**Background**

A toy maker sells a set of three rescue vehicles that join into a tyrannosaur. It needs the police car: a transforming police car robot toy that a child turns by hand into the dinosaur's head. It is for children from four years, indoors and dry.

**Goals**

- It changes form without tools or loose pieces. No step needs more than 30 N, and it survives 5,000 changes.
- The car rolls on four wheels. The head has a mouth that opens.
- The door graphics face outward and read forward in both forms.
- Moved pieces stay where the child leaves them.
- It gives sound with a volume choice and off, a lit mouth, and a small picture visible in both forms. The sounds suit the form and tell when the head is joined to the set.
- It runs at 3 V and at most 0.75 W from exchangeable household cells, for at least 6 hours at full power.
- Factory cost is at most €7 without cells.

**Constraints**

- 100,000 a year.
- As a car, at most 260 mm long, 130 wide and 100 high; at most 400 g with cells.
- A child leans on the car's roof with 50 N, and pushes the joined head as hard. The lip of the open mouth takes 70 N.
- EN 71-1, including drops, and EN 62115 for electric toys.
- The head joins the set's helicopter at its tail. The helicopter's coupling bar takes two round studs, 6.8 mm across and 3.2 mm long, on one cross axis. They point at each other from faces 18 mm apart. The bar's end lies 7 mm ahead of that axis, and the helicopter holds the head level.

# The design

## What the child's hands ask for

Three load cases set the structure:

- **Leaning:** 50 N on the roof must reach four wheels, though the bodywork that carries them also folds.
- **Mouth:** 70 N at the lip of the open mouth acts on a long lever.
- **Folding:** 30 N is the most that any catch may ask, and 5,000 changes rule out hinges that rely on a tight plastic fit.

The electrical parts go into a body that never folds, so no lead crosses a folding joint.

## Getting the car's sides out of the way

Each side must uncover the snout, yet keep its graphic outward and forward.

| Layout | Result |
|---|---|
| One hinge at the door's rear edge | Half a turn puts the graphic inside and facing backward |
| Straight slide | The door runs into the rear wheel arch |
| Swing arm with a hinge at each end | The side moves back almost parallel, and the wheel moves with the arm |

I take the third. Door and fender form one rigid side. The rear wheel arch is the arm, with 41 mm between its upright hinges. It swings 145° while the door turns 138.5° the other way, so the side turns only 6.5° and moves back 78 mm.

In the car, a tab on the fender enters a funnelled slot in the housing and carries the nose. The catch under it bites 0.8 mm. The same catch engages a shelf at the tail in the head.

A centred lean near the front of the roof puts up to 25 N on each tab. At a 12.6 mm lever, and with the fin above the tab counted in, the root sees about 22 MPa. ABS yields near 40. A lean at the roof's edge, 24 mm off centre between wheels 46.6 mm out, puts 25 × (1 + 24 / 46.6) ≈ 38 N on one tab, or 33 MPa. That leaves out the notch at the sharp root, which needs a radius and a fresh sum.

The catch finger is 13.7 mm long and 1.75 mm thick at its root. Lifting it 0.8 mm strains it 1.5 × 1.75 × 0.8 / 13.7² = 1.1% and takes about 10 N. With friction of 0.25, its 50° back face turns that into a pull of about 20 N.

## A windscreen that turns over and stays upright

The screen must leave the forehead. On one hinge it would land on the rear deck with its hollow side up. A link with two hinges, 47 mm apart, turns back 170° while the canopy turns 132.5° the other way. The canopy ends with its outside up, tilted 37.5°.

The display sits in the forehead. The canopy is clear, so the picture shows in the car as well.

## Holding still without motors

Bought friction hinges would hold the moving pieces, but there are six such joints and the cost aim is €7. Stock rubber O-rings, squeezed by about a fifth beside plain moulded bores, do the same work.

| Joint | Holding | Demand |
|---|---|---|
| Mouth | about 63 N mm, estimated | both jaw halves: 0.19 N × 40 mm ≈ 8 N mm |
| Roof link | about 45 N mm, estimated | link and canopy: 0.18 N × 75 mm ≈ 14 N mm |
| Door on arm | about 30 N mm, estimated | must yield before the arm |
| Arm | about 95 N mm at its notches | must stay while the door folds |

The arm needs two definite positions, so it gets a sprung plunger. The spring has 0.6 mm wire, a 3.4 mm mean diameter and three active coils, which gives 10.8 N/mm. It presses with 11 N in a notch and about 20 N on the crest. At the notch's lip it presses with about 15 N, 4.4 mm from the axis, on a flank near 50°. With friction of 0.1, that holds 15 × 1.45 × 4.4 ≈ 95 N mm.

## The mouth's short stops

The toothed jaw opens 35°. A chin under it can fold back 175° to the battery door. Both hinge on shouldered steel pins, whose shoulders set the squeeze of the rings.

At the lip, 70 N × 77.7 mm = 5.4 N m. On each side a horn meets a block on the throat, at a mean 6.3 mm from the axis, and a heel meets the hull at 8.75 mm. Shared evenly, each contact takes about 180 N, or 15 MPa on the horn's 3 × 4 mm face and more on the heel's smaller one. The horn alone would take over 430 N, so the heel is worth its complexity.

The ears are weaker than the stops. Where the jaw's floor ends, each is 3 × 9.5 mm and sees 35 N × 65.7 mm / 45 mm³ ≈ 51 MPa, above ABS's yield. They must become thicker or deeper, or the jaw needs a stronger plastic.

## Six hours from the cells

At 3 V, 0.75 W means 0.25 A. I allow 2,000 mAh for an AA cell at that current, so two in series last about 8 hours. AAA cells, at about 900 mAh, would last under 4.

The bay is 29.4 × 55.2 mm. Ribs beside each plus plate keep a reversed cell's flat end away from it. A resettable 0.5 A fuse protects the supply. The battery door has a captive screw, so it needs a tool and loses nothing.

The board under the roof has five sockets with different numbers of ways, so no plug fits the wrong one. A switch worked by the left catch tells car from head. A second one, at the tail, is pressed 1.4 mm by the helicopter's bar and responds after 0.5 mm. The 27 mm speaker lies under the rear deck, and an LED lights the throat.

## Materials and tools at 100,000 a year

This volume pays for moulds, and one main plastic keeps buying simple.

| Pieces | Material | Process | What it asks of the shape |
|---|---|---|---|
| Housing, skull, jaws, arms, doors, fenders, wheels, roof link, palate, lower core, studs, buttons and covers | ABS | Injection moulding | Walls near 2 mm, draft, slides for cross bores |
| Canopy | Clear ABS | Injection moulding | Polished mould; one ear grips a knurled pin |
| Lens, light bar | PC | Injection moulding | Polished lens; light bar pegs are heat staked |
| Detent plunger | Acetal | Injection moulding | Room for the gate's stub off the guiding flanks |
| Hinge and wheel pins | Steel C10C, nickel plated | Cold heading | Knurl only where a bore grips |
| Cell contacts | Steel DC01, nickel plated | Stamping | Tabs folded after fitting |
| Cell and detent springs | Spring steel | Coiling | Closed ends |
| Key pad | Silicone | Rubber moulding | Domes over carbon pills |
| Main board | FR4 | Etched, machine placed | Flat outline with two screw holes |
| Display and speaker pads | Foam | Die cutting | Plain outlines |

Cells, speaker, display module, switches, LED, O-rings and screws are bought. The housing splits on the centre plane. Its shells trap the lower core, roof plate and speaker grille, which saves screws.

## From loose units to a closed toy

1. Build the roof with its board as one unit, and the lower core, speaker and display as units with their own leads.
2. Screw a docking stud to each shell. Lay core, roof, speaker, LED and docking switch in the left shell and plug them in. Close the right shell with four screws.
3. Fit the display and the palate into the skull, plug the display in, then screw on the skull.
4. Pin on the jaws, then the canopy with its link.
5. Fit each detent and its spring, then pin on that side with its arm and wheels.
6. Fit the cells and the battery door.

The user changes only the cells. The pressed pins of the jaw and the roof link tie the two shells together, so the housing cannot be opened for repair without drawing them.

## Check against the brief

| Target | Verdict |
|---|---|
| Size as a car | Met: 230 × 115 × 87 mm, against 260 × 130 × 100 |
| Mass up to 400 g | About 345 g estimated; to be weighed |
| No tools or loose pieces | Met: every folding piece stays hinged |
| 30 N per step | About 20 N estimated at the catch; to be tested |
| 5,000 changes | To be tested; the ABS catch is the weak spot |
| Rolling car, opening mouth | Met: four free wheels; 35° |
| Graphics outward and forward | Met: the side turns 6.5° |
| Pieces stay put | To be tested; ring friction varies |
| Sound, light, picture, form sensing | Hardware provided, with a slide switch for off, quiet and loud; sounds, pictures and software aren't in the model yet and must be written; to be tested |
| 3 V, 0.75 W | 3 V met; 0.25 A is a budget, to be tested |
| 6 hours | About 8 expected; to be tested |
| 50 N on roof or joined head | Not shown: tab's notch, and studs and tail of the joined head, to be calculated; whole load path to be tested |
| 70 N at the lip | Missed as drawn: about 51 MPa in the jaw's ears, to be strengthened. Stop forces calculated; heels, ears and roots to be tested |
| EN 71-1, EN 62115 | To be tested |
| Helicopter coupling | Stud sizes met: 6.8 mm across, 3.2 mm long, on faces 18 mm apart; joint fit to be tested |
| €7 | Not costed; O-rings, plain bores and trapped units serve it, but parts, moulds and assembly must be priced before release |
| 100,000 a year | Processes suit it; line rate to be tested |

I accept two trade-offs. The display buttons lie under the canopy and can be pressed only in the head. The left and right sides need separate moulds.

design.py (build123d, millimetres) builds the pieces and their assembly, and ends with product, the parts list, where each made piece names the folder of its shop programs. Its other words: bodies: what moves as one, the first standing still; joins: how the copies of a body hold; joints: a tree, each at 0 in the pose drawn; stops: copies that meet at the end of a range; followers: pushed along until they touch; rolls: how it runs on the floor; springs: their two ends; cables: drawn only; order: each copy with the way it comes from, and how far; show: about six seconds of the product at work; along: threaded on before the wire is fixed; bends: pressed aside as the other moves; limbs: a latch, tab or flap that bends as part of its piece; carries: the load of its use; yearly: how many are made in a year; spec: the ratings, loads, sizes and flows of such a product; turn: leaves its place by turning; drives: what moves each axis. Part 1 of 4:

FILE: design.py
"""Police car that folds by hand into the head of a tyrannosaur.

The nose points to -y, the car's left is +x, and the front axle is at y = 0.
Pieces that have a mirror image are drawn for the left side.
"""

import math
from functools import cache

from build123d import *


# Mouldings
WALL = 2.0
THIN_WALL = 1.6
RIB = 1.4
EDGE = 0.7  # radius on the creases of the styling
DRAFT = 1.0
RIB_DRAFT = 0.6
GAP = 0.2  # between neighbouring mouldings
SCORE_WIDTH, SCORE_DEPTH = 0.6, 0.35  # panel lines

# Thread-forming screws: diameter, length, pilot hole, clearance hole, boss
SCREW_D, SCREW_L, PILOT, SCREW_HOLE, BOSS = 2.6, 8, 2.05, 2.9, 5.4
LONG_SCREW_L = 10  # the palate's
SMALL_D, SMALL_L, SMALL_PILOT, SMALL_HOLE, SMALL_BOSS = 2.3, 6, 1.8, 2.6, 4.6
WELL, WELL_OUTSIDE = 5.6, 8.6

# Pins: shank, length, head diameter, head height
WHEEL_PIN = (2.5, 17, 5, 0.8)
LINK_PIN = (2.5, 41, 4, 0.7)
JAW_PIN = (2.5, 12, 7, 0.9)
CHIN_PIN = (2.5, 10, 7, 0.9)
ARM_PIN = (3, 22, 5, 0.8)
DOOR_PIN = (3, 24, 5, 0.8)
JOURNAL = (4, 4.25)  # diameter and length under the heads of the jaw's and the chin's pins: its shoulder sets the ring's squeeze
# A pin's knurl is rolled 0.18 over its shank, so it bites 0.2 into its bore in ABS; the pins are drawn smooth
PRESS_FIT = 0.04  # a bore that grips a knurl is so much smaller than the shank
RUNNING_FIT, CLOSE_FIT = 0.2, 0.1  # a bore that turns freely is so much larger; the hinges that aim the side's lock are close
LEAD_IN = 0.3  # chamfer at the mouth of a bore
# Dry O-rings of 70 Shore A (bore, cord) give each jaw 63 N mm of friction, link and canopy 45, and each door 30
JAW_RING, SLIM_RING, RING_SQUEEZE = (JOURNAL[0], 1.5), (4.5, 1), 0.2
JAW_RING_GAP, SLIM_RING_GAP = (cord * (1 - RING_SQUEEZE) for bore, cord in (JAW_RING, SLIM_RING))
RING_SPIGOT = (4.7, 0.6)  # a slim ring is stretched over it, and so stays in place while its hinge is put together
HEAD_ROOM = 0.4  # a counterbore is so much wider than its head

# Wheels
WHEEL_R, WHEEL_WIDTH, HUB_LENGTH = 16.5, 11, 10.2
WHEELBASE = 114
FRONT_WHEEL_X, REAR_WHEEL_X = 41.1, 38.3  # inner faces
END_PLAY = 0.2
SPOKE_PAIRS, TREAD_NOTCHES, SPOKE_FOOT = 5, 24, 5
ARCH_R, WELL_R = 20.7, 18
FRONT_AXLE, REAR_AXLE = (0, WHEEL_R), (WHEELBASE, WHEEL_R)

# Hinges across the car (y, z) and upright ones (x, y)
LINK_AXIS = (111.5, 70)
CANOPY_AXIS = (66.4, 83.7)
JAW_AXIS = (45, 26.5)
CHIN_AXIS = (41, 15)
ARM_AXIS = (28, 148)
DOOR_AXIS = (39.2, 108.6)
LINK_SWING, CANOPY_SWING, JAW_SWING, CHIN_SWING, ARM_SWING, DOOR_SWING = 170, 132.5, 35, 175, 145, 138.5
CANOPY_LIFT = 60.5  # the canopy can tip so far the other way before the light bar meets the tail
DOOR_BACKLASH = 16.8  # the door can turn so far the other way before it meets the lamp on its arm

# Side pieces
SIDE_X = 35  # the open inner face of door and fender
FRONT_WELL_X, FRONT_ARCH_X, ARCH_FOOT = 40.6, 53, 10.4
TONGUE = [(47.8, 17), (84, 17), (88, 34), (88, 50), (62, 50), (54, 44), (47.8, 44)]
TONGUE_SCREWS, TONGUE_RIBS_Z = [(60, 38.3), (81, 44), (76, 23)], (32.6, 41.3)
LOCK_Y, LOCK_WIDTH, LOCK_PLAY, FUNNEL = 61.5, 10, 0.1, 1.2  # the tab and the catch under it
TAB_Z, TAB_T, TAB_TIP_X, TAB_TAPER, TAB_FIN = 44, 2.4, 17.5, 2.5, 3.6
KEEPER_Z, KEEPER_T, CATCH_T, CATCH_BITE, CATCH_TIP_X, CATCH_BACK = 27, 2.4, 1.6, 0.8, 19.3, 50  # the barb hooks over an edge at KEEPER_Z
CATCH_Z = KEEPER_Z + LOCK_PLAY
DOOR_LINES = [[(75, 58.6), (57.9, 50), (55.5, 47.5), (54, 43.5), (56.5, 41), (82, 42.3), (84, 44), (102, 45.4)], [(54.2, 43.6), (51, 40.5), (43, 39)]]
PEG_D, PEG_TOP, DOOR_LUG_Y, DOOR_LUG_Z = 6, 61.6, 100.4, 52.3
DOOR_LUG_R, DOOR_LUG_T, FORK_Z = 3.7, 3.6, 39.8  # the door's second lug lies between the arm's shelves
DOOR_RING_GAP = SLIM_RING_GAP - CLOSE_FIT / 2  # the ring lifts the lug until it bears on the upper shelf
SHELVES_Z = (FORK_Z - DOOR_RING_GAP, FORK_Z + DOOR_LUG_T + CLOSE_FIT)
ARM_BACK_X, REAR_ARCH_X, ARM_TOP, ARM_PIN_SEAT = 34.4, 50, 52, 34.8
KNUCKLE_R, KNUCKLE_Z, HINGE_LUG, ARM_RIBS_Z, ARM_RIB_T = 3.8, (27.1, 40.9), 4, (28.4, 37.2), 2.6
HINGE_LUGS_Z = (KNUCKLE_Z[0] - CLOSE_FIT - HINGE_LUG, KNUCKLE_Z[1] + CLOSE_FIT)
ARM_PLATE = (-1.4, 2.2)  # its faces are measured from the arm's axis
# The detent is a plunger on a coil spring: 11 N in a notch and 20 N on the crest hold the arm with 95 N mm
DETENT_AT, DETENT_SIZE, DETENT_NOSE_R, NOTCH_R = (ARM_AXIS[1], 34.5), (6.2, 7.4), 1, 2.6
DETENT_X = ARM_AXIS[0] - NOTCH_R - DETENT_NOSE_R * math.sqrt(2)  # the nose's centre, seated in its square notch
DETENT_FLOOR_X, DETENT_TRAVEL = 18, 1
DETENT_FACE, DETENT_SEAT = 0.3, 1.3  # its face and the spring's seat lie so far behind the nose's centre
DETENT_SPRING_D, DETENT_WIRE, DETENT_COILS, DETENT_FREE = 4, 0.6, 3, 5.7
DETENT_FITTED = DETENT_X - DETENT_SEAT - DETENT_FLOOR_X
DETENT_GATE_ROOM = 0.7  # its flanks guide it; over its height, which bears no load, it leaves so much room for its gate's stub

# Housing
FLANK_X, THROAT_X, THROAT_Y, ROOF_Z = 24, 20.7, 39, 77.4
DISC, DISC_R, DISC_X = (66.4, 60), 11, (23.3, 31)
LINK_X, LINK_PLAY, LUG_X, LUG_R, PIN_HEAD_SUNK = 13.4, 0.2, 21.8, 4.6, 1.2
REST, REST_R, REST_X = (155, 57.1), 4.7, 10
TAIL_X, DOCK = (9, 17), (171.5, 37.5)
DOCK_D, DOCK_SPIGOT, DOCK_FLOOR = 6.8, (4.8, 0.6), 1  # each stud sits on a spigot, under a sunk screw
HOUSING_SCREWS = [(60.3, 35.5), (85.5, 50), (109, 47.5), (156, 28.3)]
SPIGOT = 4  # the left bosses enter the right ones before any rib meets its part
HOUSING_PILOT_DEPTH = 22.5  # it cores the boss nearly to the flank
WIRE_GUIDES, WIRE_SLOT = [(HOUSING_SCREWS[1], 57, 14), (HOUSING_SCREWS[2], 54.5, 7)], 1.2  # a fin on a boss, with its slot's height and depth
HORN_X, HORN_T, HORN_TOP = (16.3, 22.7), 2, 50.2  # a horn of each shell reaches into the skull
JAW_STOP = (1.5, 4.3, 8.3)  # its face lies so far ahead of the jaw's axis, and reaches from and to so far above it
LED_Z = 29.5
DOCK_SWITCH_Y, DOCK_SWITCH_Z = 160, 39

# Roof, buttons and board
ROOF_OUTLINE = [(0, 73.2), (24, 73.6), (25.4, 94.4), (0, 94.8)]
ROOF_THICKNESS, ROOF_TONGUE_DROP = 1.7, 0.4
ROOF_TONGUE_X, ROOF_RIB = 11, 2  # the plate lies on ledges of the shells, with a rib along its rear edge
BUTTON_AT, SMALL_BUTTON_AT = (18.6, 83.5), (4.8, 59.5)
BUTTON_OUTLINE = [(2.2, -7.5), (4, -4.5), (4, 4.5), (2.2, 7.5)]
SMALL_BUTTON_OUTLINE = [(2.8, -2.5), (2.8, 2.5)]
BUTTON_FLANGE, BUTTON_TRAVEL = 1.2, 1
PILL_D, PILL_T, KEY_GAP, KEY_PRELOAD = 3, 0.5, 0.8, 0.2  # a dome is drawn free; its key closes at 3 N, 0.4 before the button's stop
BOARD_Z, BOARD_THICKNESS, BOARD_CORNER = 69, 1.2, 1
BOARD_OUTLINE = [(9.5, 53), (9.5, 73), (25, 73), (25, 100.5)]
BOARD_SCREW_AT = (10.2, 83.5)
BOARD_POST, BOARD_GAP = (5.2, 9.6, 52.6, 55), 0.15  # a post stands under each display button; the board hangs clear of posts and ribs
SOCKETS = {  # place on the board and number of ways, which differ so that no plug fits a wrong socket
    "Harness": ((-11, 96.8), 6), "Speaker": ((-3, 96.8), 2), "Dock": ((3.5, 96.8), 3), "LED": ((-17, 77.5), 4), "Display": ((0, 68), 7),
}
SOCKET_PITCH = 1
PAD_Z, PAD_SHEET, DOME_D = BOARD_Z + BOARD_THICKNESS, 0.8, 7.8
BUTTON_Z = ROOF_Z - ROOF_THICKNESS - BUTTON_FLANGE
SMALL_BUTTON_Z = ROOF_Z - WALL - BUTTON_FLANGE

# Speaker, on the slope of the deck
DECK_AT, DECK_SLOPE = (0, 136.7, 57.15), -11.3
GRILLE_OUTLINE = [(0, -12.4), (15.5, -12), (16.5, 0), (10, 12), (0, 12.4)]
GRILLE_FLANGE = (-2.6, -4.1)
GRILLE_WEB = 4.5  # a web stands each rear ledge on the shoulder's floor, and reaches so far below the flange
SPEAKER_D, SPEAKER_HEIGHT, CLAMP_SCREW_X, CLAMP_T, SPEAKER_PAD = 27, 4.8, 17.5, 1.4, (12, 6)

# Lower core: a bay for two IEC LR6 cells, 14.5 x 50.5 at most
CORE_X, CORE_Y, CORE_Z = 16.8, (54.8, 150), 23.6
BAY_X, BAY_Y, BAY_TOP, BAY_WALL = 14.7, (90, 145.2), 40.4, 1.7
CORE_TABS, CORE_TAB_Z, CORE_TAB_LENGTH = (70, 113), (26, 27.5), 9
CELL_X, CELL_Z, CELL_D, CELL_L = 7.3, 33, 14.3, 50.3
CONTACT_T, CONTACT_WIDTH, CONTACT_HEIGHT, CONTACT_TAB, BRIDGE_BAR = 0.38, 5.4, 13, 3, 2.5
PIP_GAP, PIP_RIB = 6, 0.6  # two ribs stand so proud of each plus plate that only a cell's pip reaches it
SPRING_D, SPRING_WIRE, SPRING_FREE, SPRING_COILS = 5.2, 0.5, 7.5, 3
SPRING_FITTED = BAY_Y[1] - BAY_Y[0] - 2 * CONTACT_T - CELL_L
DOOR_T, DOOR_SCREW_Y, DOOR_TAB_WIDTH, DOOR_SLIDE = 1.8, 84.5, 6, 2.2
NUT_Z = 29
CAPTIVE_L, CAPTIVE_THREAD, CAPTIVE_NECK = 8, 2.6, 1.9
KEEPER_RING = (4.5, 0.5)  # a DIN 6799 clip on its neck keeps the M2.5 screw in the door
SLIDE_Y, SLIDE_Z, SLIDE_SCREW_X, SLIDE_STEP = 71.5, 29, 11.5, 2
DETECTOR, DETECTOR_X, MODE_AT = (7, 5, 6.5), 15, (59.5, 28.2)  # width, height, depth; the left catch presses the mode switch
DETECTOR_TRAVEL, DETECTOR_PRESSED = 2.5, 1.6  # it switches after 0.5

# Skull, display and jaws
SKULL_RIM, NAPE_RIM, NAPE_END = 35, 51, 68.9
CHEEK_ROWS = [  # y, half width, top
    (-37.6, 11.8, 34.6), (-31, 16.2, 44.3), (-24, 19.4, 50.5), (-14, 22.6, 55.5), (-3, 25, 58.3),
    (8, 26.4, 58.4), (19, 27.8, 57.2), (30, 28.8, 56.3), (41, 29, 56), (53, 29, 56),
]
CHEEK_FOOT, CHEEK_FULLNESS, CHEEK_SEAM = 30, 3, [(15, 9.5), (27, 4.5)]
EYE = [(28.5, 59.3), (43, 65), (42, 55)]
DISPLAY_AT, DISPLAY_SLOPE = (0, 24, 66.95), 20.95
WINDOW_X, WINDOW_Y = 12.6, (6.5, 41.5)
LCD, LENS_T, FOAM_T, FOAM_SQUEEZED = (23.6, 30, 2.8), 1, 2, 1.4  # the glass with its carrier board
APERTURE_X, APERTURE_Y = 9.8, (-13, 9.5)  # round the 16 x 21.3 of dots; the bezel hides the ledge with the driver chip
BEZEL_SEAT, DISPLAY_SCREW_Y, LCD_CORNER = -3.6, 18.5, 1
LCD_WAY_X = (3, 10.5)  # the gap in the bezel's rear wall
PALATE_Z, PALATE_SCREWS, PALATE_CUP = 35.2, [(0, -14), (19.5, 24), (-19.5, 24)], 2.8
HORN_Z = PALATE_Z + PALATE_CUP + THIN_WALL
UPPER_TEETH = [(12, -27), (15.8, -19.5), (18.7, -10.5), (20.7, -1), (21.9, 9), (22.8, 31)]
LOWER_TEETH = [(3, -26.5), (11.3, -22), (14.5, -14.5), (17, -5.5), (18.6, 4), (19.4, 14), (19.2, 24)]
FRONT_TOOTH = (6.8, -31.2)
JAW_TOP, JAW_FRONT, JAW_FLOOR_END = 26.5, -32.7, 33
CHIN_TOP, CHIN_FRONT, CHIN_FLOOR_END = 17, -30.1, 30
CHIN_NUB, CHIN_NUB_SIZE = (4.5, -29.3), (3, 1.4, 0.8)  # two nubs on the chin's lip enter the jaw
CHIN_LINE = [(-22, 15), (6, 14.2), (11, 11.5), (24, 11.5)]
JAW_EAR_X, CHIN_EAR_X, EAR_R, EAR_FOOT = (21, 24), (24.4, 27.4), 3.8, 11
JAW_ROOT = [(19.5, 12), (20.6, 12), (JAW_EAR_X[1], JAW_FLOOR_END), (JAW_EAR_X[1], 38), (JAW_EAR_X[0], 38), (19.5, JAW_FLOOR_END)]  # in plan
CHIN_ROOT_Y, CHIN_ROOT_FOOT = (17, 25), 9.5  # the root of the chin's ear grows out of the wall between these, and reaches so low
CHIN_POCKET = (24.5, 28, 11.5, 15)  # it cores out that root from the side
JAW_HEEL = (7.5, 10, 2.65)  # with the mouth open, its face reaches from and to so far behind the jaw's axis, and lies so far below it
JAW_SEAT_X, CHIN_SEAT_X = JAW_EAR_X[0] + 0.1, CHIN_EAR_X[0]  # the faces on which the pins' shoulders stop

# Canopy
CANOPY_WALL, EAR_X, ROOF_PANEL_STEP = 1.7, 21.4, 0.4
CANOPY_RIM = [(-5, 60.3), (2, 59.3), (15, 55), (36, 53.6), (43, 61.5), (63.5, 71), (64.5, 90)]
ROOF_PANEL = [(0, 33.3), (11, 34.9), (18.5, 40), (25, 40.5), (24, 49.5), (22.5, 61), (0, 61)]
PILLAR_LINES = [[(25.3, 40.8), (29.4, 27.2), (30.2, 19.3)], [(25, 52), (30.4, 28.5)]]
LIGHT_BAR_OUTLINE = [(6, 51), (14, 52.5), (18.5, 55.5), (18.5, 61)]
LIGHT_BAR_TOP, LIGHT_BAR_PEG = 87.2, (10, 56.3)
LIGHT_BAR_PEG_D, STAKE_D, STAKE_Z = 2.5, 4, 80.6  # the pegs are heat staked under the canopy's roof

# ---------------------------------------------------------------- modelling aids


def facet_plane(a, b, c, inside):
    """The plane through three corners, facing away from a point inside."""
    a, b, c = Vector(a), Vector(b), Vector(c)
    normal = (b - a).cross(c - a).normalized()
    return Plane(a, z_dir=normal if normal.dot(a - Vector(inside)) > 0 else -normal)


def dome_centre(a, b, c, radius, inside):
    """The centre of the sphere of that radius through three corners."""
    circle = Edge.make_three_point_arc(a, b, c)
    return circle.arc_center - facet_plane(a, b, c, inside).z_dir * math.sqrt(radius**2 - circle.radius**2)


def styled(form, wall=0.0, edge=EDGE):
    """A convex styling body, less a wall. A form is a point inside and its facets: three corners, with a radius if the facet is crowned."""
    inside, facets = Vector(form[0]), form[1:]
    crowned = any(len(facet) == 4 for facet in facets)
    inset = wall if crowned else wall + edge
    solid = Solid.make_box(300, 300, 300, Plane(inside - Vector(150, 150, 150)))
    for facet in sorted(facets, key=len):
        plane = facet_plane(*facet[:3], inside)
        if len(facet) == 3:
            solid = solid.split(plane.offset(-inset), Keep.BOTTOM)
        else:
            pole = Plane(dome_centre(*facet, inside), x_dir=-plane.z_dir, z_dir=plane.x_dir)
            solid = solid.intersect(Solid.make_sphere(facet[3] - inset, pole)).solid()
    if not edge:
        return solid
    return solid.fillet(edge, solid.edges()) if crowned else solid.offset_3d([], edge, kind=Kind.ARC)


def room(form, wall=WALL):
    """The hollow of a styling body."""
    return styled(form, wall, 0)


def both_sides(*facets):
    """Facets of the left side, and their mirror images."""
    return (*facets, *((*((-x, y, z) for x, y, z in f[:3]), *f[3:]) for f in facets))


def at_x(x):
    """A side view at x: its corners are (y, z)."""
    return Plane.YZ.offset(x)


def at_y(y):
    """A front view at y, facing the nose: its corners are (x, z)."""
    return Plane.XZ.offset(-y)


def at_z(z):
    """A plan at z: its corners are (x, y)."""
    return Plane.XY.offset(z)


def mirrored(half):
    """A whole outline from its half at x > 0."""
    return [*half, *((-x, y) for x, y in reversed(half))]


def oblong(u0, u1, v0, v1):
    return [(u0, v0), (u1, v0), (u1, v1), (u0, v1)]


def shrunk(corners, by):
    """An outline with each side moved inward."""
    turn = math.copysign(1, sum(p[0] * q[1] - p[1] * q[0] for p, q in zip(corners, [*corners[1:], corners[0]])))
    points, out = [Vector(p) for p in corners], []
    for before, here, after in zip([points[-1], *points], points, [*points[1:], points[0]]):
        m, n = (Vector(0, 0, turn).cross(side.normalized()) for side in (here - before, after - here))
        out.append(tuple(here + (m + n) * (by / (1 + m.dot(n))))[:2])
    return out


def frustum(plane, foot, top, height):
    """Flat sides from one outline on a plane to another at a height above it."""
    low, high = ([plane.from_local_coords((*p, h)) for p in ring] for ring, h in ((foot, 0), (top, height)))
    sides = [(low[i - 1], low[i], high[i], high[i - 1]) for i in range(len(low))]
    return Solid(Shell([Face(Wire.make_polygon(f)) for f in (low, high, *sides)])).fix()


def prism(plane, corners, height, draft=0.0):
    """An outline drawn out from a plane, narrowing by the draft."""
    return frustum(plane, corners, shrunk(corners, abs(height) * math.tan(math.radians(draft))), height)


def post(plane, centre, diameter, height, draft=0.0):
    """A round boss, pin or bore from a plane, narrowing by the draft."""
    foot = Plane(plane.from_local_coords((*centre, 0)), x_dir=plane.x_dir, z_dir=plane.z_dir * math.copysign(1, height))
    radius, loss = diameter / 2, abs(height) * math.tan(math.radians(draft))
    return Solid.make_cone(radius, radius - loss, abs(height), foot) if draft else Solid.make_cylinder(radius, abs(height), foot)


def pilot_hole(plane, centre, diameter, depth):
    """The hole for a thread-forming screw: its drafted pin has the nominal size where the thread grips."""
    return post(plane, centre, diameter + 0.06, depth, RIB_DRAFT)


def strip(line, width):
    """The outline of a band along a line of corners."""
    points, left, right = [Vector(p) for p in line], [], []
    for k, here in enumerate(points):
        ways = [(b - a).normalized() for a, b in zip(points[max(k - 1, 0):k + 1], points[max(k - 1, 0) + 1:k + 2])]
        m, n = (Vector(0, 0, 1).cross(way) for way in (ways[0], ways[-1]))
        step = (m + n) * (width / 2 / (1 + m.dot(n)))
        left.append(tuple(here + step)[:2])
        right.append(tuple(here - step)[:2])
    return left + right[::-1]


def clipped(solid, *limits):
    """What a solid shares with all the others."""
    for limit in limits:
        solid = Compound(solid.intersect(limit).solids())
    return solid


def joined(solids):
    return solids[0].fuse(*solids[1:])


def flipped(solid):
    """The same on the other side of the car."""
    return solid.mirror(Plane.YZ)


def left_and_right(point):
    return [(point[0], point[1]), (-point[0], point[1])]


def around(centre, width, height):
    return oblong(centre[0] - width / 2, centre[0] + width / 2, centre[1] - height / 2, centre[1] + height / 2)


def shifted(corners, by):
    return [(x + by[0], y + by[1]) for x, y in corners]


def whole(half):
    """A whole outline from a half that starts and ends on the centre line."""
    return [*half, *((-x, y) for x, y in reversed(half[1:-1]))]


def lug(plane, centre, radius, root, height, draft=0.0):
    """A round eye with tangents to the first and last corners of its root, which runs anticlockwise."""
    middle, touch = Vector(centre), []
    for corner, turn in ((root[-1], 1), (root[0], -1)):
        way = Vector(corner) - middle
        touch.append(middle + way.normalized().rotate(Axis.Z, turn * math.degrees(math.acos(radius / way.length))) * radius)
    start, end = (math.degrees(math.atan2(p.Y - middle.Y, p.X - middle.X)) for p in touch)
    crest = middle + Vector(radius, 0).rotate(Axis.Z, start + (end - start) % 360 / 2)
    rim = Wire([*Wire.make_polygon([touch[1], *root, touch[0]], close=False).edges(), Edge.make_three_point_arc(touch[0], crest, touch[1])])
    face = plane * Face(rim)
    return Solid.extrude_taper(face, plane.z_dir * height, draft) if draft else Solid.extrude(face, plane.z_dir * height)


def leaning(z, x):
    """A plan that passes through z at x, and falls outward by the draft."""
    return Plane((0, 0, z + x * math.tan(math.radians(RIB_DRAFT)))).rotated((0, RIB_DRAFT, 0))


def upright(x, z):
    """A side view that passes through x at z, and leans outward by the draft."""
    return Plane((x - z * math.tan(math.radians(RIB_DRAFT)), 0, 0), x_dir=(0, 1, 0), z_dir=Vector(1, 0, 0).rotate(Axis.Y, RIB_DRAFT))


def wedge(solid, way):
    """A flat lug, thinned by the draft along a way across the car."""
    box = solid.bounding_box()
    root = at_x(box.min.X if way > 0 else box.max.X)
    return clipped(solid, prism(root, oblong(box.min.Y - 1, box.max.Y + 1, box.min.Z, box.max.Z), way * (box.size.X + 1), RIB_DRAFT))


def turned(plane, centre, profile):
    """A solid of revolution about a plane's normal, from corners (radius, height)."""
    axis = Plane(plane.from_local_coords((*centre, 0)), x_dir=-plane.y_dir, z_dir=plane.z_dir)
    face = Face(Wire.make_polygon([axis.from_local_coords((r, 0, h)) for r, h in profile]))
    return Solid.revolve(face, 360, Axis(axis.origin, axis.z_dir))


def pin_bore(plane, centre, diameter, depth):
    """A straight bore with a lead-in at its mouth."""
    radius, way = diameter / 2, math.copysign(1, depth)
    mouth = [(0, -way * 0.5), (radius + LEAD_IN, -way * 0.5), (radius + LEAD_IN, 0), (radius, way * LEAD_IN)]
    return turned(plane, centre, [*mouth, (radius, depth), (0, depth)])


def swung(axis, angle):
    """A turn about an upright hinge."""
    return Location((*axis, 0), (0, 0, angle)) * Location((*axis, 0)).inverse()


def score(form, line):
    """The cutter for a panel line in a flank."""
    return prism(at_x(20), strip(line, SCORE_WIDTH), 45).cut(room(form, SCORE_DEPTH))


# ---------------------------------------------------------------- styling: a point inside each body, then its facets

FENDER_HOOD = (
    (20, -25, 38),
    ((13.5, -51.5, 46), (15, -17, 56), (34, 10, 52), 95),  # bonnet
    ((23, -51, 44), (30.5, -23, 51), (32.5, -22, 36), 110),  # flank
    ((13.5, -52, 46), (23.5, -51.3, 45), (13.5, -51.5, 38)),  # nose
    ((13.5, -51.3, 38), (23.5, -50.3, 37), (23.5, -38.5, 20)),  # under the nose
    ((23.5, -49.5, 36.5), (29.5, -38.5, 33.5), (28.5, -37.5, 20)),  # chamfer
    ((10, -35, 15), (35, -35, 16.5), (35, 10, 16.5)),
    ((10, 17, 50), (36, 14.5, 50), (36, 14.5, 20)),
    ((8, 0, 0), (8, 1, 0), (8, 0, 1)),
)
FENDER_CHEEK = (
    (24, -25, 34),
    ((24.3, -49, 41), (32, -24, 46), (33.8, -22, 34), 100),
    ((23.3, -49, 36.5), (30.3, -39, 33.5), (27.5, -37.5, 20)),
    ((13.5, -49.8, 38), (23.5, -49, 37), (23.5, -37.5, 20)),
    ((10, -49.6, 45), (24, -49, 45), (24, -49, 36)),
    ((10, -35, 17), (35, -35, 18), (35, 10, 18)),
    ((10, 14, 50), (36, 13, 50), (36, 13, 20)),
    ((10, 0, 51), (36, 0, 50), (36, 1, 50)),
    ((20, 0, 0), (20, 1, 0), (20, 0, 1)),
)
FENDER_CLAW = (
    (24, -37, 16),
    ((26.5, -45, 13), (29, -36, 24), (33, -30, 14), 70),
    ((22.5, -45.8, 16.5), (26, -45.4, 16), (26, -45.2, 13)),
    ((22.5, -45.5, 17), (26, -45, 16.5), (22.5, -38, 21)),
    ((22.5, -45.5, 12.5), (26, -45, 12.8), (22.5, -38, 11.2)),
    ((22.5, -37, 11.2), (28, -37, 11.6), (22.5, -28, 13.5)),
    ((22.5, -22, 14), (33, -22.5, 14), (22.5, -22, 21)),
    ((22.5, -30, 27), (33, -30, 26.5), (22.5, -35, 27)),
    ((18, 0, 0), (18, 1, 0), (18, 0, 1)),
)
FENDER_WING = (
    (38, 10, 32),
    ((35.5, -21.5, 41.5), (44, -17, 40), (46, -3, 43.7)),  # top, in three facets
    ((37.5, -4, 47.2), (46, -3, 43.7), (45, 17, 45.5)),
    ((39, 17.5, 48.5), (45, 17, 45.5), (43.5, 37, 44.2)),
    ((35.5, -21.5, 41.5), (44, -17, 40), (43, -23.5, 23)),  # headlamp
    ((35.5, -28, 22), (43, -23.5, 23), (36, -24.5, 12)),
    ((44, -17, 40), (46, -3, 43.7), (43.5, -23.5, 23)),  # flank
    ((46, -3, 43.7), (45, 17, 45.5), (47.7, 19, 29.5)),
    ((45, 17, 45.5), (43.5, 37, 44.2), (47.4, 38.5, 30.5)),
    ((44.1, -3.2, 44.5), (43.1, 17, 46.3), (45.4, 17.3, 43)),  # chamfer along the top
    ((43.1, 17, 46.5), (41.6, 37, 45.2), (44.1, 37.2, 42)),
    ((47.7, 19, 29.5), (47.4, 38.5, 30.5), (40, 48, 15)),  # sill
    ((40, 48, 15), (40, -20, 11), (30, -20, 10.6)),
    ((30, 49.5, 15), (45, 49, 15), (30, 49.5, 45)),
    ((20, 0, 0), (20, 1, 0), (20, 0, 1)),
)
FENDER_RIDGE = (
    (33, 6, 49),
    ((30, -4, 53.8), (30, 15, 52.2), (34, 15, 51.2)),  # top
    ((32.5, -7, 52.5), (35, 15, 51), (37.6, 15, 48)),  # flank
    ((30, 15, 52.2), (35, 14.6, 51), (36, 16.4, 48.5)),  # rear
    ((31, -8, 52), (31.2, -8, 46), (37, 3, 48)),
    ((30, 0, 43), (35, 0, 43.2), (30, 10, 43)),
    ((26, 0, 0), (26, 1, 0), (26, 0, 1)),
)
DOOR_PANEL = (
    (45, 72, 45),
    ((51.6, 46, 50.5), (56, 105, 52.5), (57.5, 102.5, 36)),  # panel
    ((36, 41.5, 53), (47, 43, 51.7), (48.5, 68.5, 61)),  # top, front slope
    ((39, 69.5, 62.5), (52.7, 76.5, 59.5), (56, 105, 52)),  # top, rear slope
    ((47, 43, 51.7), (51.6, 46, 50.5), (52.7, 76.5, 59.5)),  # chamfers
    ((51.6, 46, 50.5), (52.7, 76.5, 59.5), (55.3, 96, 54)),
    ((36, 41.5, 53), (47, 42.5, 51.7), (47.5, 38.5, 37)),  # front
    ((47, 43, 51.7), (51.6, 46, 50.5), (52.5, 41, 37.3)),
    ((52.5, 41, 37.3), (53.8, 50, 29.5), (36, 48.5, 29.5)),
    ((54, 51, 29), (56.5, 82.5, 32), (47, 60, 27)),  # underside
    ((56.5, 82.5, 32), (57.5, 102.5, 36.8), (36, 102.5, 36.2)),
    ((56, 104.5, 52.5), (57.5, 102.5, 36), (36, 103, 36)),  # rear
    ((31, 0, 0), (31, 1, 0), (31, 0, 1)),
)
DOOR_SKIRT = (
    (42, 68, 24),
    ((52, 51, 29), (49.5, 53, 12.5), (48, 87, 14)),
    ((53, 50.6, 29), (49.5, 53, 12.5), (36, 52.4, 12)),
    ((49.5, 53, 12.7), (48, 87, 14), (36, 87, 13.6)),
    ((48, 87.5, 14), (51, 95.5, 30), (36, 96, 30)),
    ((36, 50, 37), (50, 50, 36.5), (36, 90, 39.5)),
    ((30, 0, 0), (30, 1, 0), (30, 0, 1)),
)
ARM_BLOCK = (
    (38, 118, 42),
    ((46, 107, 51), (46, 118, 51), (48, 112, 34)),  # flank
    ((46, 118, 51), (37, 132, 51), (47.5, 121, 34)),
    ((30, 107, 52), (46, 107, 51.7), (30, 130, 52)),  # top
    ((36, 131, 52), (36, 135, 48), (26, 135.5, 48)),
    ((36, 135, 48), (36, 134.5, 28), (26, 135, 28)),
    ((46, 108.3, 51), (47, 106.2, 34), (36, 105.9, 34)),  # front
    ((30, 107, 27.5), (46, 107, 28), (30, 130, 27.5)),
    ((22, 0, 0), (22, 1, 0), (22, 0, 1)),
)
ARM_LAMP = (
    (48, 114, 46),
    ((54.5, 111, 50), (54.5, 117, 50), (54.8, 114, 45)),
    ((54.5, 111, 50.3), (54.5, 117, 50.3), (44, 114, 50.8)),
    ((54.5, 111, 45), (54.5, 117, 45), (44, 114, 40.5)),
    ((54.5, 108.5, 50), (54.5, 108.1, 45), (44, 107.9, 47)),
    ((54.5, 117, 50), (54.5, 117, 45), (44, 120, 47)),
    ((40, 0, 0), (40, 1, 0), (40, 0, 1)),
)
CABIN = (
    (10, 90, 60),
    ((0, 71, 77.6), (0, 97, 77.6), (26, 85, 77.1)),  # roof
    ((25.5, 71.5, 77.1), (27.5, 96.5, 77.1), (31, 94, 72.5)),  # cant rail
    ((29, 72, 73), (31, 94, 72.5), (33, 112, 54)),  # side window
    ((0, 70.5, 77.6), (25, 71.3, 77.1), (25, 65, 71)),  # front
    ((0, 64, 70), (25, 64.6, 70), (25, 64.6, 50)),
    ((0, 97.5, 77.6), (27.5, 96.5, 77.1), (28, 119, 55)),  # rear slope
    ((27.5, 96.5, 77.1), (31, 94, 72.5), (33, 116, 54.5)),
    ((33, 116, 54), (32, 108, 46), (20, 109, 45)),  # underside
    ((30, 76, 46), (32, 108, 46), (20, 90, 44)),
    ((30, 76, 46), (29, 66, 53), (20, 74, 46)),
    ((-4, 0, 0), (-4, 1, 0), (-4, 0, 1)),
)
HULL = (
    (10, 100, 36),
    ((24, 0, 0), (24, 1, 0), (24, 0, 1)),
    ((0, 60, 23.5), (0, 150, 23.5), (24, 100, 23.9)),  # belly
    ((0, 52, 24), (0, 52, 50), (24, 52.5, 36)),
    ((0, 52, 50.9), (0, 100, 50.9), (24, 80, 50.6)),
    ((0, 163, 30), (0, 163, 50), (24, 162, 40)),  # tail
    ((0, 163, 29), (24, 162, 29), (0, 159.5, 23.5)),
    ((-5, 0, 0), (-5, 1, 0), (-5, 0, 1)),
)
DECK = (
    (10, 135, 50),
    ((0, 121, 60.3), (0, 163, 51.9), (21, 121, 59.9)),
    ((20.5, 121, 59.9), (20.5, 150, 54.1), (24.6, 121, 56)),
    ((24.6, 0, 0), (24.6, 1, 0), (24.6, 0, 1)),
    ((0, 163.5, 30), (0, 163.5, 50), (24, 162.6, 40)),
    ((0, 105, 30), (0, 105, 50), (24, 105.5, 40)),
    ((0, 105, 42), (0, 160, 42), (24, 130, 43.5)),
    ((-6, 0, 0), (-6, 1, 0), (-6, 0, 1)),
)
SHOULDER = (
    (26, 146, 50),
    ((34, 140, 50), (32, 152, 50), (33, 146, 54)),
    ((22, 141, 55.4), (22, 157, 52.1), (34, 141, 55)),
    ((34, 141.5, 55), (34, 138.5, 50), (22, 136.5, 51)),
    ((22, 137, 45.5), (22, 152, 45.5), (34, 145, 48.5)),
    ((29, 157, 53), (32, 152, 48.5), (22, 156, 46)),
    ((15, 161.5, 46), (15, 161.5, 53), (30, 161, 50)),
    ((12, 0, 0), (12, 1, 0), (12, 0, 1)),
)
SILL = (
    (10, 140, 24),
    ((23.4, 0, 0), (23.4, 1, 0), (23.4, 0, 1)),
    ((0, 120, 18.3), (0, 150, 18.3), (24, 140, 18.7)),
    ((0, 118, 18.3), (24, 118.5, 18.7), (0, 100, 24)),
    ((0, 155.5, 18.3), (24, 155, 18.7), (0, 162, 27)),
    ((0, 161.5, 20), (24, 160.7, 20), (0, 161.5, 30)),
    ((0, 100, 32), (0, 150, 32), (24, 140, 31.5)),
    ((0, 92, 20), (24, 92.5, 20), (0, 92, 30)),
    ((-7, 0, 0), (-7, 1, 0), (-7, 0, 1)),
)
THROAT = (
    (8, 48, 29),
    ((THROAT_X, 0, 0), (THROAT_X, 1, 0), (THROAT_X, 0, 1)),
    ((0, THROAT_Y, 24), (0, THROAT_Y, 34), (20, THROAT_Y + 0.5, 30)),
    ((0, 40, 22.6), (0, 50, 24), (20, 40, 23)),
    ((0, 40, PALATE_Z), (0, 50, PALATE_Z), (20, 45, PALATE_Z - 0.4)),
    ((0, 60, 24), (0, 60, 34), (20, 59.5, 30)),
    ((-8, 0, 0), (-8, 1, 0), (-8, 0, 1)),
)
SNOUT = (
    (0, -12, 44),
    ((8, -36.3, 35.5), (-8, -36.3, 35.5), (0, -7.5, 64.3), 85),  # bridge of the nose
    ((11, -8, 63.5), (-11, -8, 63.5), (0, 3, 61.2)),
    ((0, 9, 59), (1, 9, 59), (0, 10, 30)),
    ((0, 0, 28), (1, 0, 28), (0, 1, 28)),
    *both_sides(
        ((9.5, -24, 52), (11, -8, 63.3), (16, -4, 56)),
        ((8, -36, 35), (16.5, -4, 55), (13.5, -22, 35)),
        ((11, -8, 63.3), (17, -3, 55.5), (11, 3, 61)),
    ),
)
NOSTRILS = (
    (0, -10, 48),
    ((0, -24, 50.2), (1, -24, 50.2), (0, -7, 59.6)),
    ((0, -24, 49.5), (1, -24, 49.5), (0, -26, 44)),
    ((0, 0, 40), (1, 0, 40), (0, 1, 40)),
    ((0, -3.4, 55), (1, -3.4, 55), (0, -0.5, 40)),
    *both_sides(
        ((8, -25, 51.3), (11.5, -7, 59), (20, -5, 54.8)),  # a wedge on each side of the bridge
        ((11.3, -25, 49.3), (20, -5, 54.8), (21.3, -5, 45)),
    ),
)
BROW = (
    (0, 35, 55),
    ((0, 4, 59.3), (1, 4, 59.3), (0, 45, 75)),  # forehead
    ((0, 45, 75), (1, 45, 75), (0, 55, 76.5)),
    ((0, 54.3, 34), (1, 54.3, 34), (0, 53.4, 70)),
    ((0, 0, 50), (1, 0, 50), (0, 2, 58)),
    ((0, 0, 29), (1, 0, 29), (0, 1, 29)),
    *both_sides(
        ((16.5, 6, 58), (23.5, 46, 67), (26.5, 46, 53)),  # round the eye
        ((16, 8, 60.5), (18, 45, 75), (23.5, 46, 67)),
        ((22, 15, 50), (26, 50, 50), (25, 40, 34)),
    ),
)
BROW_SPIKE = (
    (20.3, 51, 71),
    ((22.6, 46, 67.5), (23, 54, 69.5), (21.4, 60, 76.5)),  # flank
    ((22, 40, 67.3), (18, 45, 74.6), (20.5, 61, 77.4)),  # top
    ((23, 53.4, 68.5), (18, 53.4, 68.4), (21, 61, 76.4)),  # underside
    ((15, 50, 75), (15, 60, 75.6), (20.5, 60, 77.5)),
    ((14, 0, 0), (14, 1, 0), (14, 0, 1)),
    ((0, 0, 66), (1, 0, 66), (0, 1, 66)),
    ((0, 47, 0), (1, 47, 0), (0, 47, 1)),
    ((0, 60, 0), (1, 60, 0), (0, 60, 1)),
)
NAPE = (
    (0, 57, 62),
    ((0, 52, 77.4), (1, 52, 77.4), (0, 68, 77.4)),  # crown
    ((0, 45, 74.5), (1, 45, 74.5), (0, 52, 77.4)),
    ((0, 42, 70), (1, 42, 70), (0, 41, 30)),
    ((0, 76, 70), (1, 76, 70), (0, 77, 30)),
    ((0, 0, 30), (1, 0, 30), (0, 1, 30)),
    *both_sides(((18, 50, 73), (18, 68, 73), (18.5, 60, 50)), ((14.5, 50, 77.4), (14.5, 68, 77.4), (18, 60, 73))),
)
CANOPY = (
    (0, 38, 66),
    ((0, 3.5, 65.5), (16, 37, 80.5), (-16, 37, 80.5), 170),  # windscreen
    ((0, 36, 82), (22, 62, 81.5), (-22, 62, 81.5), 130),  # roof
    ((0, 1.5, 61), (1, 1.5, 61), (0, 3, 65)),  # lip
    ((0, 72, 60), (1, 72, 60), (0, 71, 80)),
    ((0, 0, 45), (1, 0, 45), (0, 1, 45)),
    *both_sides(
        ((15, 4, 64.5), (30.5, 16, 62), (23, 42, 78.5), 110),  # corner of the windscreen
        ((16, 1.5, 60), (31, 14, 55), (16, 3, 64), 70),  # corner of the lip
        ((31.5, 15, 56), (34.3, 36, 54), (24, 50, 80), 260),  # side window
    ),
)
JAW = (
    (0, 5, 23),
    ((0, -33, 26.5), (1, -33, 26.5), (0, -30.5, 17)),
    ((0, 0, CHIN_TOP), (1, 0, CHIN_TOP), (0, 1, CHIN_TOP)),
    ((0, 0, 32), (1, 0, 32), (0, 1, 32)),
    ((0, 44, 30), (1, 44, 30), (0, 43, 17)),
    *both_sides(
        ((10, -33, 26.5), (15.5, -28, 26.5), (9.5, -30.5, 17)),
        ((15.5, -28, 26.5), (23, 8, 26.5), (20, 0, 17), 130),
        ((23, 8, 26.5), (24, 36, 26.5), (23.3, 30, 17)),
    ),
)
CHIN = (
    (0, 5, 13),
    ((0, -30.5, 17), (1, -30.5, 17), (0, -29, 13.5)),
    ((0, -29, 14), (14, 12, 5.5), (-14, 12, 5.5), 95),  # underside
    ((0, 0, 23), (1, 0, 23), (0, 1, 23)),
    ((0, 44, 20), (1, 44, 20), (0, 43, 5)),
    *both_sides(
        ((9.5, -30.5, 17), (14, -27, 17), (9, -29, 13.5)),
        ((14, -27, 17), (23, 8, 17), (17.5, 4, 7), 260),
        ((23, 8, 17), (27.3, 32, 17), (22, 22, 7)),
    ),
)

# ---------------------------------------------------------------- side pieces


def wheel_arch(axle, back, lip):
    """The outside of a wheel arch, rounded toward its lip."""
    return turned(at_x(0), axle, [(0, back), (ARCH_R + 0.4, back), (ARCH_R, lip - 3), (ARCH_R - 0.4, lip - 1), (ARCH_R - 1.1, lip), (0, lip)])


def wheel_well(axle, floor, wall=0.0):
    """The room of a wheel, or that room with a wall round it."""
    return post(at_x(floor - wall), axle, 2 * (WELL_R + wall), 22, -DRAFT)


def stub_axle(axle, wheel_x):
    """The boss for a wheel pin, and the blind bore whose floor stops the pin short of the hub."""
    face, depth = at_x(wheel_x - END_PLAY), WHEEL_PIN[1] - HUB_LENGTH - 2 * END_PLAY
    return post(face, axle, BOSS + 0.4, -depth - THIN_WALL, DRAFT), pin_bore(face, axle, WHEEL_PIN[0] - PRESS_FIT, -depth)


def under_arch():
    return prism(at_y(-30), [(10, ARCH_FOOT - 0.6), (60, ARCH_FOOT + 0.3), (60, -10), (10, -10)], -60)


def fender_hollow(wall):
    """The inside of the fender; the wheel well stands into it."""
    well = wheel_well(FRONT_AXLE, FRONT_WELL_X, wall)
    behind_well = post(at_x(FRONT_WELL_X - wall), FRONT_AXLE, 2 * (ARCH_R - wall), -20, -DRAFT).cut(under_arch())
    return [room(FENDER_HOOD, wall), room(FENDER_CLAW, 0.75 * wall), room(FENDER_WING, wall).cut(well), room(FENDER_RIDGE, wall), behind_well]


def fender_trims():
    """What the snout and the jaws need beside the fender."""
    beside_snout = [(0, -60), (13.3, -60), (15, -17), (25.5, -11.5), (28, -2), (31, 1.5), (31.5, 16), (SIDE_X, 18), (SIDE_X, 100), (0, 100)]
    under_ridge = [(20, -2), (28, -2), (33.5, 1.5), (SIDE_X, 14), (SIDE_X, 19), (20, 19)]
    beside_jaws = [(0, -60), (22.5, -60), (22.5, -30), (30, -25), (31, 10), (0, 10)]
    below_nose = prism(at_y(20), [(-5, 39.5), (35, 37), (35, -5), (-5, -5)], 90)
    return [prism(at_z(-10), beside_snout, 80), prism(at_z(-10), under_ridge, 55), clipped(prism(at_z(-10), beside_jaws, 60), below_nose)]


def lock_tab():
    """A tapered tab that leads the catch and carries the nose."""
    root, neck_x = around((LOCK_Y, TAB_Z), LOCK_WIDTH, TAB_T + 0.25), TAB_TIP_X + TAB_TAPER
    neck = shrunk(root, (SIDE_X - neck_x) * math.tan(math.radians(RIB_DRAFT)))
    fin = oblong(LOCK_Y - TAB_T / 2, LOCK_Y + TAB_T / 2, TAB_Z, TAB_Z + TAB_FIN)
    return [
        frustum(at_x(SIDE_X), root, neck, neck_x - SIDE_X),
        frustum(at_x(neck_x), neck, shrunk(neck, 0.7), -TAB_TAPER),
        prism(at_x(SIDE_X), fin, FLANK_X - SIDE_X, RIB_DRAFT),
    ]


def catch_finger():
    """A springy finger that clicks behind the flank in the car, and into the keeper in the head: 10 N bend it, 20 N pull it out.."""
    hook, crest = FLANK_X - WALL + 0.05, KEEPER_Z - CATCH_BITE
    back = hook - (CATCH_Z - crest) / math.tan(math.radians(CATCH_BACK))
    barb = [(hook, CATCH_Z), (back, crest), (back - 0.3, crest), (CATCH_TIP_X, CATCH_Z + 0.2)]
    section = [(SIDE_X, CATCH_Z + CATCH_T + 0.3), (SIDE_X, CATCH_Z + 0.15), *barb, (CATCH_TIP_X, CATCH_Z + CATCH_T)]
    return clipped(prism(at_y(LOCK_Y + LOCK_WIDTH), section, 2 * LOCK_WIDTH), prism(at_x(SIDE_X), around((LOCK_Y, CATCH_Z), LOCK_WIDTH, 8), -20, RIB_DRAFT))


def catch_window():
    """Through this window in the tongue the mould forms the back of the barb."""
    half = LOCK_WIDTH / 2 + 0.3
    return prism(at_x(SIDE_X), oblong(LOCK_Y - half, LOCK_Y + half, CATCH_Z - 1.7, CATCH_Z + 0.15), WALL, -RIB_DRAFT)

@cache
def make_fender_left():
    lower_panel = [(-55, 46.4), (-47.3, 46.2), (-44.7, 42.6), (-36, 43.5), (-30, 41.3), (-9, 46), (-5, 49), (15, 49), (15, 10), (-55, 10)]
    boss, bore = stub_axle(FRONT_AXLE, FRONT_WHEEL_X)
    with BuildPart() as fender:
        add([styled(FENDER_HOOD), styled(FENDER_CLAW), styled(FENDER_WING), styled(FENDER_RIDGE)])
        panel = clipped(room(FENDER_CHEEK, 0), prism(at_x(15), lower_panel, 30))
        for line in ([(-48.5, 35.8), (-39, 33.5), (-24, 35.9)], [(-38.4, 33.5), (-31.3, 21.8), (-30.2, 17.5)]):
            panel = panel.cut(score(FENDER_CHEEK, line))
        add(panel)
        add(score(FENDER_WING, [(17, 50), (16.5, 43), (13.5, 33)]), mode=Mode.SUBTRACT)
        add(score(FENDER_WING, [(27, 42), (33, 41.8), (33.3, 38.3), (28, 38.3)]), mode=Mode.SUBTRACT)
        add(wheel_arch(FRONT_AXLE, 26, FRONT_ARCH_X))
        add([wheel_well(FRONT_AXLE, FRONT_WELL_X), under_arch()], mode=Mode.SUBTRACT)
        for cutter in (*fender_hollow(WALL), *fender_trims()):
            add(cutter, mode=Mode.SUBTRACT)
        # two ribs stiffen the nose
        for y, z in ((-46.5, 33), (-42, 26.5)):
            add(clipped(prism(at_x(22.5), oblong(y - 1, y + 8, z, z + RIB), 12, -RIB_DRAFT), room(FENDER_HOOD, WALL / 2)))
        # the tongue closes the door's inner side and carries the tab and the catch that lock into the housing
        add(prism(at_x(SIDE_X), TONGUE, WALL))
        for z in TONGUE_RIBS_Z:
            add(wedge(prism(at_z(z), [(SIDE_X + 1, 48.5), (44.5, 48.5), (44.5, 62), (SIDE_X + WALL, 78), (SIDE_X + 1, 78)], 2.1), 1))
            add(clipped(prism(at_x(SIDE_X), oblong(30, 49, z + 0.2, z + 0.2 + RIB), 14, -RIB_DRAFT), room(FENDER_WING, WALL / 2)))
        add([boss, *lock_tab(), catch_finger()])
        add([bore, catch_window(), *(post(at_x(SIDE_X), at, SCREW_HOLE, WALL) for at in TONGUE_SCREWS)], mode=Mode.SUBTRACT)
    return fender.part


def make_fender_right():
    with BuildPart() as fender:
        add(flipped(make_fender_left()))
    return fender.part


def layer(low, high, draft=RIB_DRAFT):
    """A layer between two heights at the door's axis, which thins toward the car's centre by the draft."""
    gain = 20 * math.tan(math.radians(draft))
    return prism(at_x(DOOR_AXIS[0] + 20), oblong(80, 140, low - gain, high + gain), -30, draft)


def door_hollow(wall):
    return [room(DOOR_PANEL, wall), room(DOOR_SKIRT, wall)]


def door_trims():
    """The open inner side with its notch, the way in for the fender, and room for the arm to fold."""
    notch = [(36.5, 52), (41, 54.5), (43.5, 58.5), (44, 63), (42.5, 67), (39, 70), (SIDE_X, 78)]
    inner_side = prism(at_z(0), [(20, 30), (SIDE_X, 30), (SIDE_X, 120), (20, 120)], 70)
    top_notch = prism(at_z(51), [(25, 51), (SIDE_X, 51.5), *notch, (25, 78.5)], 20)
    fender_way = room(FENDER_WING, -GAP)
    tongue_way = prism(at_x(SIDE_X - 1), shrunk(TONGUE, -GAP), WALL + 1)
    arm_way = prism(leaning(DOOR_LUG_Z, DOOR_AXIS[0]), [(25, 86), (SIDE_X, 86.5), (44.5, 105), (44.5, 116), (25, 116)], -60)
    return [inner_side, top_notch, fender_way, tongue_way, arm_way]


def peg_bore():
    """The door turns on its pin in the lower lug and in the peg."""
    mouth = FORK_Z - RING_SPIGOT[1]
    return pin_bore(at_z(mouth), DOOR_AXIS, DOOR_PIN[0] + CLOSE_FIT, PEG_TOP - WALL - mouth)


@cache
def make_door_left():
    with BuildPart() as door:
        add([styled(DOOR_PANEL), styled(DOOR_SKIRT)])
        for line in DOOR_LINES:
            add(score(DOOR_PANEL, line), mode=Mode.SUBTRACT)
        # the top steps down along a line that runs to the peg
        top = facet_plane(*DOOR_PANEL[3], DOOR_PANEL[0]).offset(-SCORE_DEPTH)
        add(clipped(prism(at_z(50), [(52, 75), (60, 74), (60, 106), (42, 105)], 15), prism(top, around((0, 0), 120, 120), 5)), mode=Mode.SUBTRACT)
        add(score(DOOR_SKIRT, [(57.5, 13.2), (58.8, 17.8), (66.5, 25), (79, 30.4)]), mode=Mode.SUBTRACT)
        for cutter in (*door_hollow(WALL), *door_trims()):
            add(cutter, mode=Mode.SUBTRACT)
        # bosses for the fender's tongue
        for at, form in zip(TONGUE_SCREWS, (DOOR_PANEL, DOOR_PANEL, DOOR_SKIRT)):
            add(clipped(post(at_x(SIDE_X + WALL), at, BOSS, 22, -DRAFT), room(form, WALL / 2)))
            add(clipped(pilot_hole(at_x(SIDE_X + WALL), at, PILOT, 22), room(form, WALL + 0.3)), mode=Mode.SUBTRACT)
        # two hinge lugs, each on a web to the panel; the peg on the upper one takes the end of the pin
        inner, outer = DOOR_AXIS[0] - DOOR_LUG_R, DOOR_AXIS[0] + DOOR_LUG_R
        add(clipped(lug(at_z(FORK_Z - 1), DOOR_AXIS, DOOR_LUG_R, [(inner + 0.1, 99.9), (outer + 1, 99.8)], 6), layer(FORK_Z, FORK_Z + DOOR_LUG_T)))
        add(lug(leaning(DOOR_LUG_Z, DOOR_AXIS[0]), DOOR_AXIS, DOOR_LUG_R, [(36, DOOR_LUG_Y), (51, DOOR_LUG_Y + 0.2)], DOOR_LUG_T))
        inside = room(DOOR_PANEL, 0.4)
        for z, start in ((FORK_Z + 0.6, 91), (DOOR_LUG_Z + 0.2, 91)):
            add(clipped(wedge(prism(at_z(z), [(inner + 0.6, 106), (inner + 0.6, start), (46, start - 6), (60, start - 12), (60, 106)], 2.4), -1), inside))
        # the rear wall is doubled between them
        add(clipped(prism(at_x(outer), [(99.2, FORK_Z - 0.2), (102.9, FORK_Z - 0.2), (103.6, DOOR_LUG_Z + 1), (99.9, DOOR_LUG_Z + 1)], 14, -RIB_DRAFT), inside))
        add(turned(at_z(DOOR_LUG_Z), DOOR_AXIS, [(0, 1), (PEG_D / 2, 1), (PEG_D / 2, PEG_TOP - DOOR_LUG_Z - 0.5), (PEG_D / 2 - 0.5, PEG_TOP - DOOR_LUG_Z), (0, PEG_TOP - DOOR_LUG_Z)]))
        # the spigot of the friction ring, under the lower lug
        add(post(at_z(FORK_Z - RING_SPIGOT[1]), DOOR_AXIS, RING_SPIGOT[0], 1))
        add(peg_bore(), mode=Mode.SUBTRACT)
    return door.part


def make_door_right():
    with BuildPart() as door:
        add(flipped(make_door_left()))
    return door.part


def arm_hollow(wall):
    return [room(ARM_BLOCK, wall).cut(wheel_well(REAR_AXLE, ARM_BACK_X + WALL, wall)), clipped(room(ARM_LAMP, 0.8 * wall), prism(leaning(ARM_TOP - 3.2, 44), oblong(30, 60, 100, 130), -10))]


def arm_trims():
    """The open inner side, and the ways of the door's edge and of its lower lug."""
    inner_side = [(10, 75), (ARM_BACK_X, 75), (ARM_BACK_X, 130), (ARM_AXIS[0], 132), (ARM_AXIS[0], 170), (10, 170)]
    door_way = [(30, 100), (DOOR_AXIS[0], 100), (DOOR_AXIS[0], 110), (ARM_BACK_X, 121), (30, 121)]
    fork_way = clipped(prism(at_z(30), [(30, 100), (44.8, 100), (44.8, 112.2), (30, 112.4)], 20), layer(*SHELVES_Z, -RIB_DRAFT))
    return [prism(at_z(-10), inner_side, 80), clipped(prism(at_z(30), door_way, 30), layer(SHELVES_Z[0], 58, -RIB_DRAFT)), fork_way]


def arm_bores():
    """The arm turns on the pin at its root; the door's pin is pressed into its shelves, up to a counterbore."""
    root = pin_bore(at_z(KNUCKLE_Z[0]), ARM_AXIS, ARM_PIN[0] + CLOSE_FIT, 15)
    seat = post(at_z(ARM_PIN_SEAT), DOOR_AXIS, DOOR_PIN[2] + HEAD_ROOM, -4)
    return root, seat.fuse(pin_bore(at_z(ARM_PIN_SEAT), DOOR_AXIS, DOOR_PIN[0] - PRESS_FIT, 18))


@cache
def make_arm_left():
    """The rear wheel's arch is also the arm on which the side piece swings back."""
    boss, bore = stub_axle(REAR_AXLE, REAR_WHEEL_X)
    low, high = KNUCKLE_Z
    with BuildPart() as arm:
        add([styled(ARM_BLOCK), styled(ARM_LAMP), wheel_arch(REAR_AXLE, ARM_BACK_X, REAR_ARCH_X)])
        add(wheel_well(REAR_AXLE, ARM_BACK_X + WALL), mode=Mode.SUBTRACT)
        add(prism(at_x(60), [(85, 17), (104, 17), (109, 12), (140, 12), (140, -10), (85, -10)], -40, DRAFT), mode=Mode.SUBTRACT)
        add(arm_hollow(WALL), mode=Mode.SUBTRACT)
        for cutter in arm_trims():
            add(cutter, mode=Mode.SUBTRACT)
        # two shelves, with a web between them, bear the door's pin
        floor, roof = SHELVES_Z
        add(clipped(lug(at_z(30), DOOR_AXIS, 3.5, [(46.4, 107.3), (46.4, 117)], 10), layer(ARM_PIN_SEAT, floor)))
        add(clipped(lug(at_z(40), DOOR_AXIS, 3.5, [(45.6, 108.6), (45.6, 112.2)], 15), layer(roof, ARM_TOP - 0.2)))
        web = [(108.8, roof + 0.05), (112.6, roof + 0.05), (112.6, floor - 1), (116, floor - 1), (116, roof + 1.7), (112.1, roof + 1.7), (112.1, 51), (108.8, 51)]
        add(clipped(prism(at_x(41.1), web, 14, -RIB_DRAFT), joined([room(ARM_BLOCK, WALL / 2), room(ARM_LAMP, WALL / 2)])))
        # a ramp ahead of the lower shelf squeezes the door's ring as it comes in
        ramp = [(0, -0.04), (-3.5, -0.04), (-5, -0.8), (-5, -4.4), (0, -4.2)]
        add(prism(at_x(DOOR_AXIS[0] - 3), shifted(ramp, (DOOR_AXIS[1], floor)), 6))
        # tail plate and knuckle, with a notch for the detent at each end of the swing
        plate = [(133.4, low + 0.4), (ARM_AXIS[1], low), (ARM_AXIS[1], high), (142, high), (140.5, 44.6), (133.4, 46)]
        add(prism(at_x(ARM_AXIS[0] + ARM_PLATE[0]), plate, ARM_PLATE[1] - ARM_PLATE[0]))
        add(prism(at_x(26), oblong(135.5, 139.5, 32, 36.5), 6), mode=Mode.SUBTRACT)
        # two ribs run from the arch to the knuckle; their edges lie against the housing's flank at the end of the swing
        swung_back = Location((*ARM_AXIS, 0), (0, 0, -ARM_SWING))
        heel, toe = (tuple((swung_back * Location((FLANK_X - ARM_AXIS[0], reach))).position)[:2] for reach in (13, 2.6))
        for z in ARM_RIBS_Z:
            add(wedge(prism(at_z(z), [(29.5, 133.8), (heel[0] - 1.5, 133.2), (heel[0] + 1.7, 129.5), (heel[0] + 1.4, 135), heel, toe, (29.5, toe[1] + 0.1)], ARM_RIB_T), 1))
        spine = [(ARM_AXIS[0] + ARM_PLATE[0], 134), (ARM_AXIS[0] + ARM_PLATE[0], 131.5), (30.2, 126.5), (ARM_BACK_X, 113), (36, 111.5), (48, 111.5), (48, 134)]
        for z in (ARM_RIBS_Z[0], ARM_PIN_SEAT + 0.9):
            rib = clipped(wedge(prism(at_z(z), spine, ARM_RIB_T), -1), room(ARM_BLOCK, 0.5))
            add(rib.cut(wheel_well(REAR_AXLE, ARM_BACK_X + WALL, WALL / 2)))
        add(post(at_z(low), ARM_AXIS, 2 * KNUCKLE_R, high - low))
        with BuildSketch(at_z(DETENT_AT[1])):
            with Locations(ARM_AXIS), PolarLocations(NOTCH_R, 2, 180 - ARM_SWING, ARM_SWING, endpoint=True):
                Polygon((0, 0), (1.6, -1.6), (1.6, 1.6), align=None)
        extrude(amount=DETENT_SIZE[1] / 2 + 0.5, both=True, mode=Mode.SUBTRACT)
        add(boss)
        add([bore, *arm_bores()], mode=Mode.SUBTRACT)
    return arm.part


def make_arm_right():
    with BuildPart() as arm:
        add(flipped(make_arm_left()))
    return arm.part


@cache
def make_detent():
    """A plunger whose ridge clicks into the arm's knuckle."""
    back = DETENT_FLOOR_X + DETENT_TRAVEL - DETENT_X
    width, height = DETENT_SIZE[0], DETENT_SIZE[1] - DETENT_GATE_ROOM
    with BuildPart() as detent:
        add(prism(at_z(-DETENT_FACE), around((0, 0), width, height), back + DETENT_FACE, RIB_DRAFT))
        chamfer(detent.edges().group_by(Axis.Z)[0], LEAD_IN)
        with BuildSketch(Plane.XZ):
            Circle(DETENT_NOSE_R)
            Rectangle(2 * DETENT_NOSE_R, DETENT_NOSE_R, align=(Align.CENTER, Align.MAX))
        extrude(amount=height / 2 - GAP, both=True)
        add(post(at_z(-DETENT_SEAT), (0, 0), DETENT_SPRING_D + GAP, back, -DRAFT), mode=Mode.SUBTRACT)
    return detent.part


def coil(diameter, wire, length):
    """The room that a fitted coil spring takes up."""
    with BuildPart() as spring:
        with BuildSketch():
            Circle(diameter / 2)
            Circle(diameter / 2 - wire, mode=Mode.SUBTRACT)
        extrude(amount=length)
    return spring.part


def make_detent_spring():
    return coil(DETENT_SPRING_D, DETENT_WIRE, DETENT_FITTED)
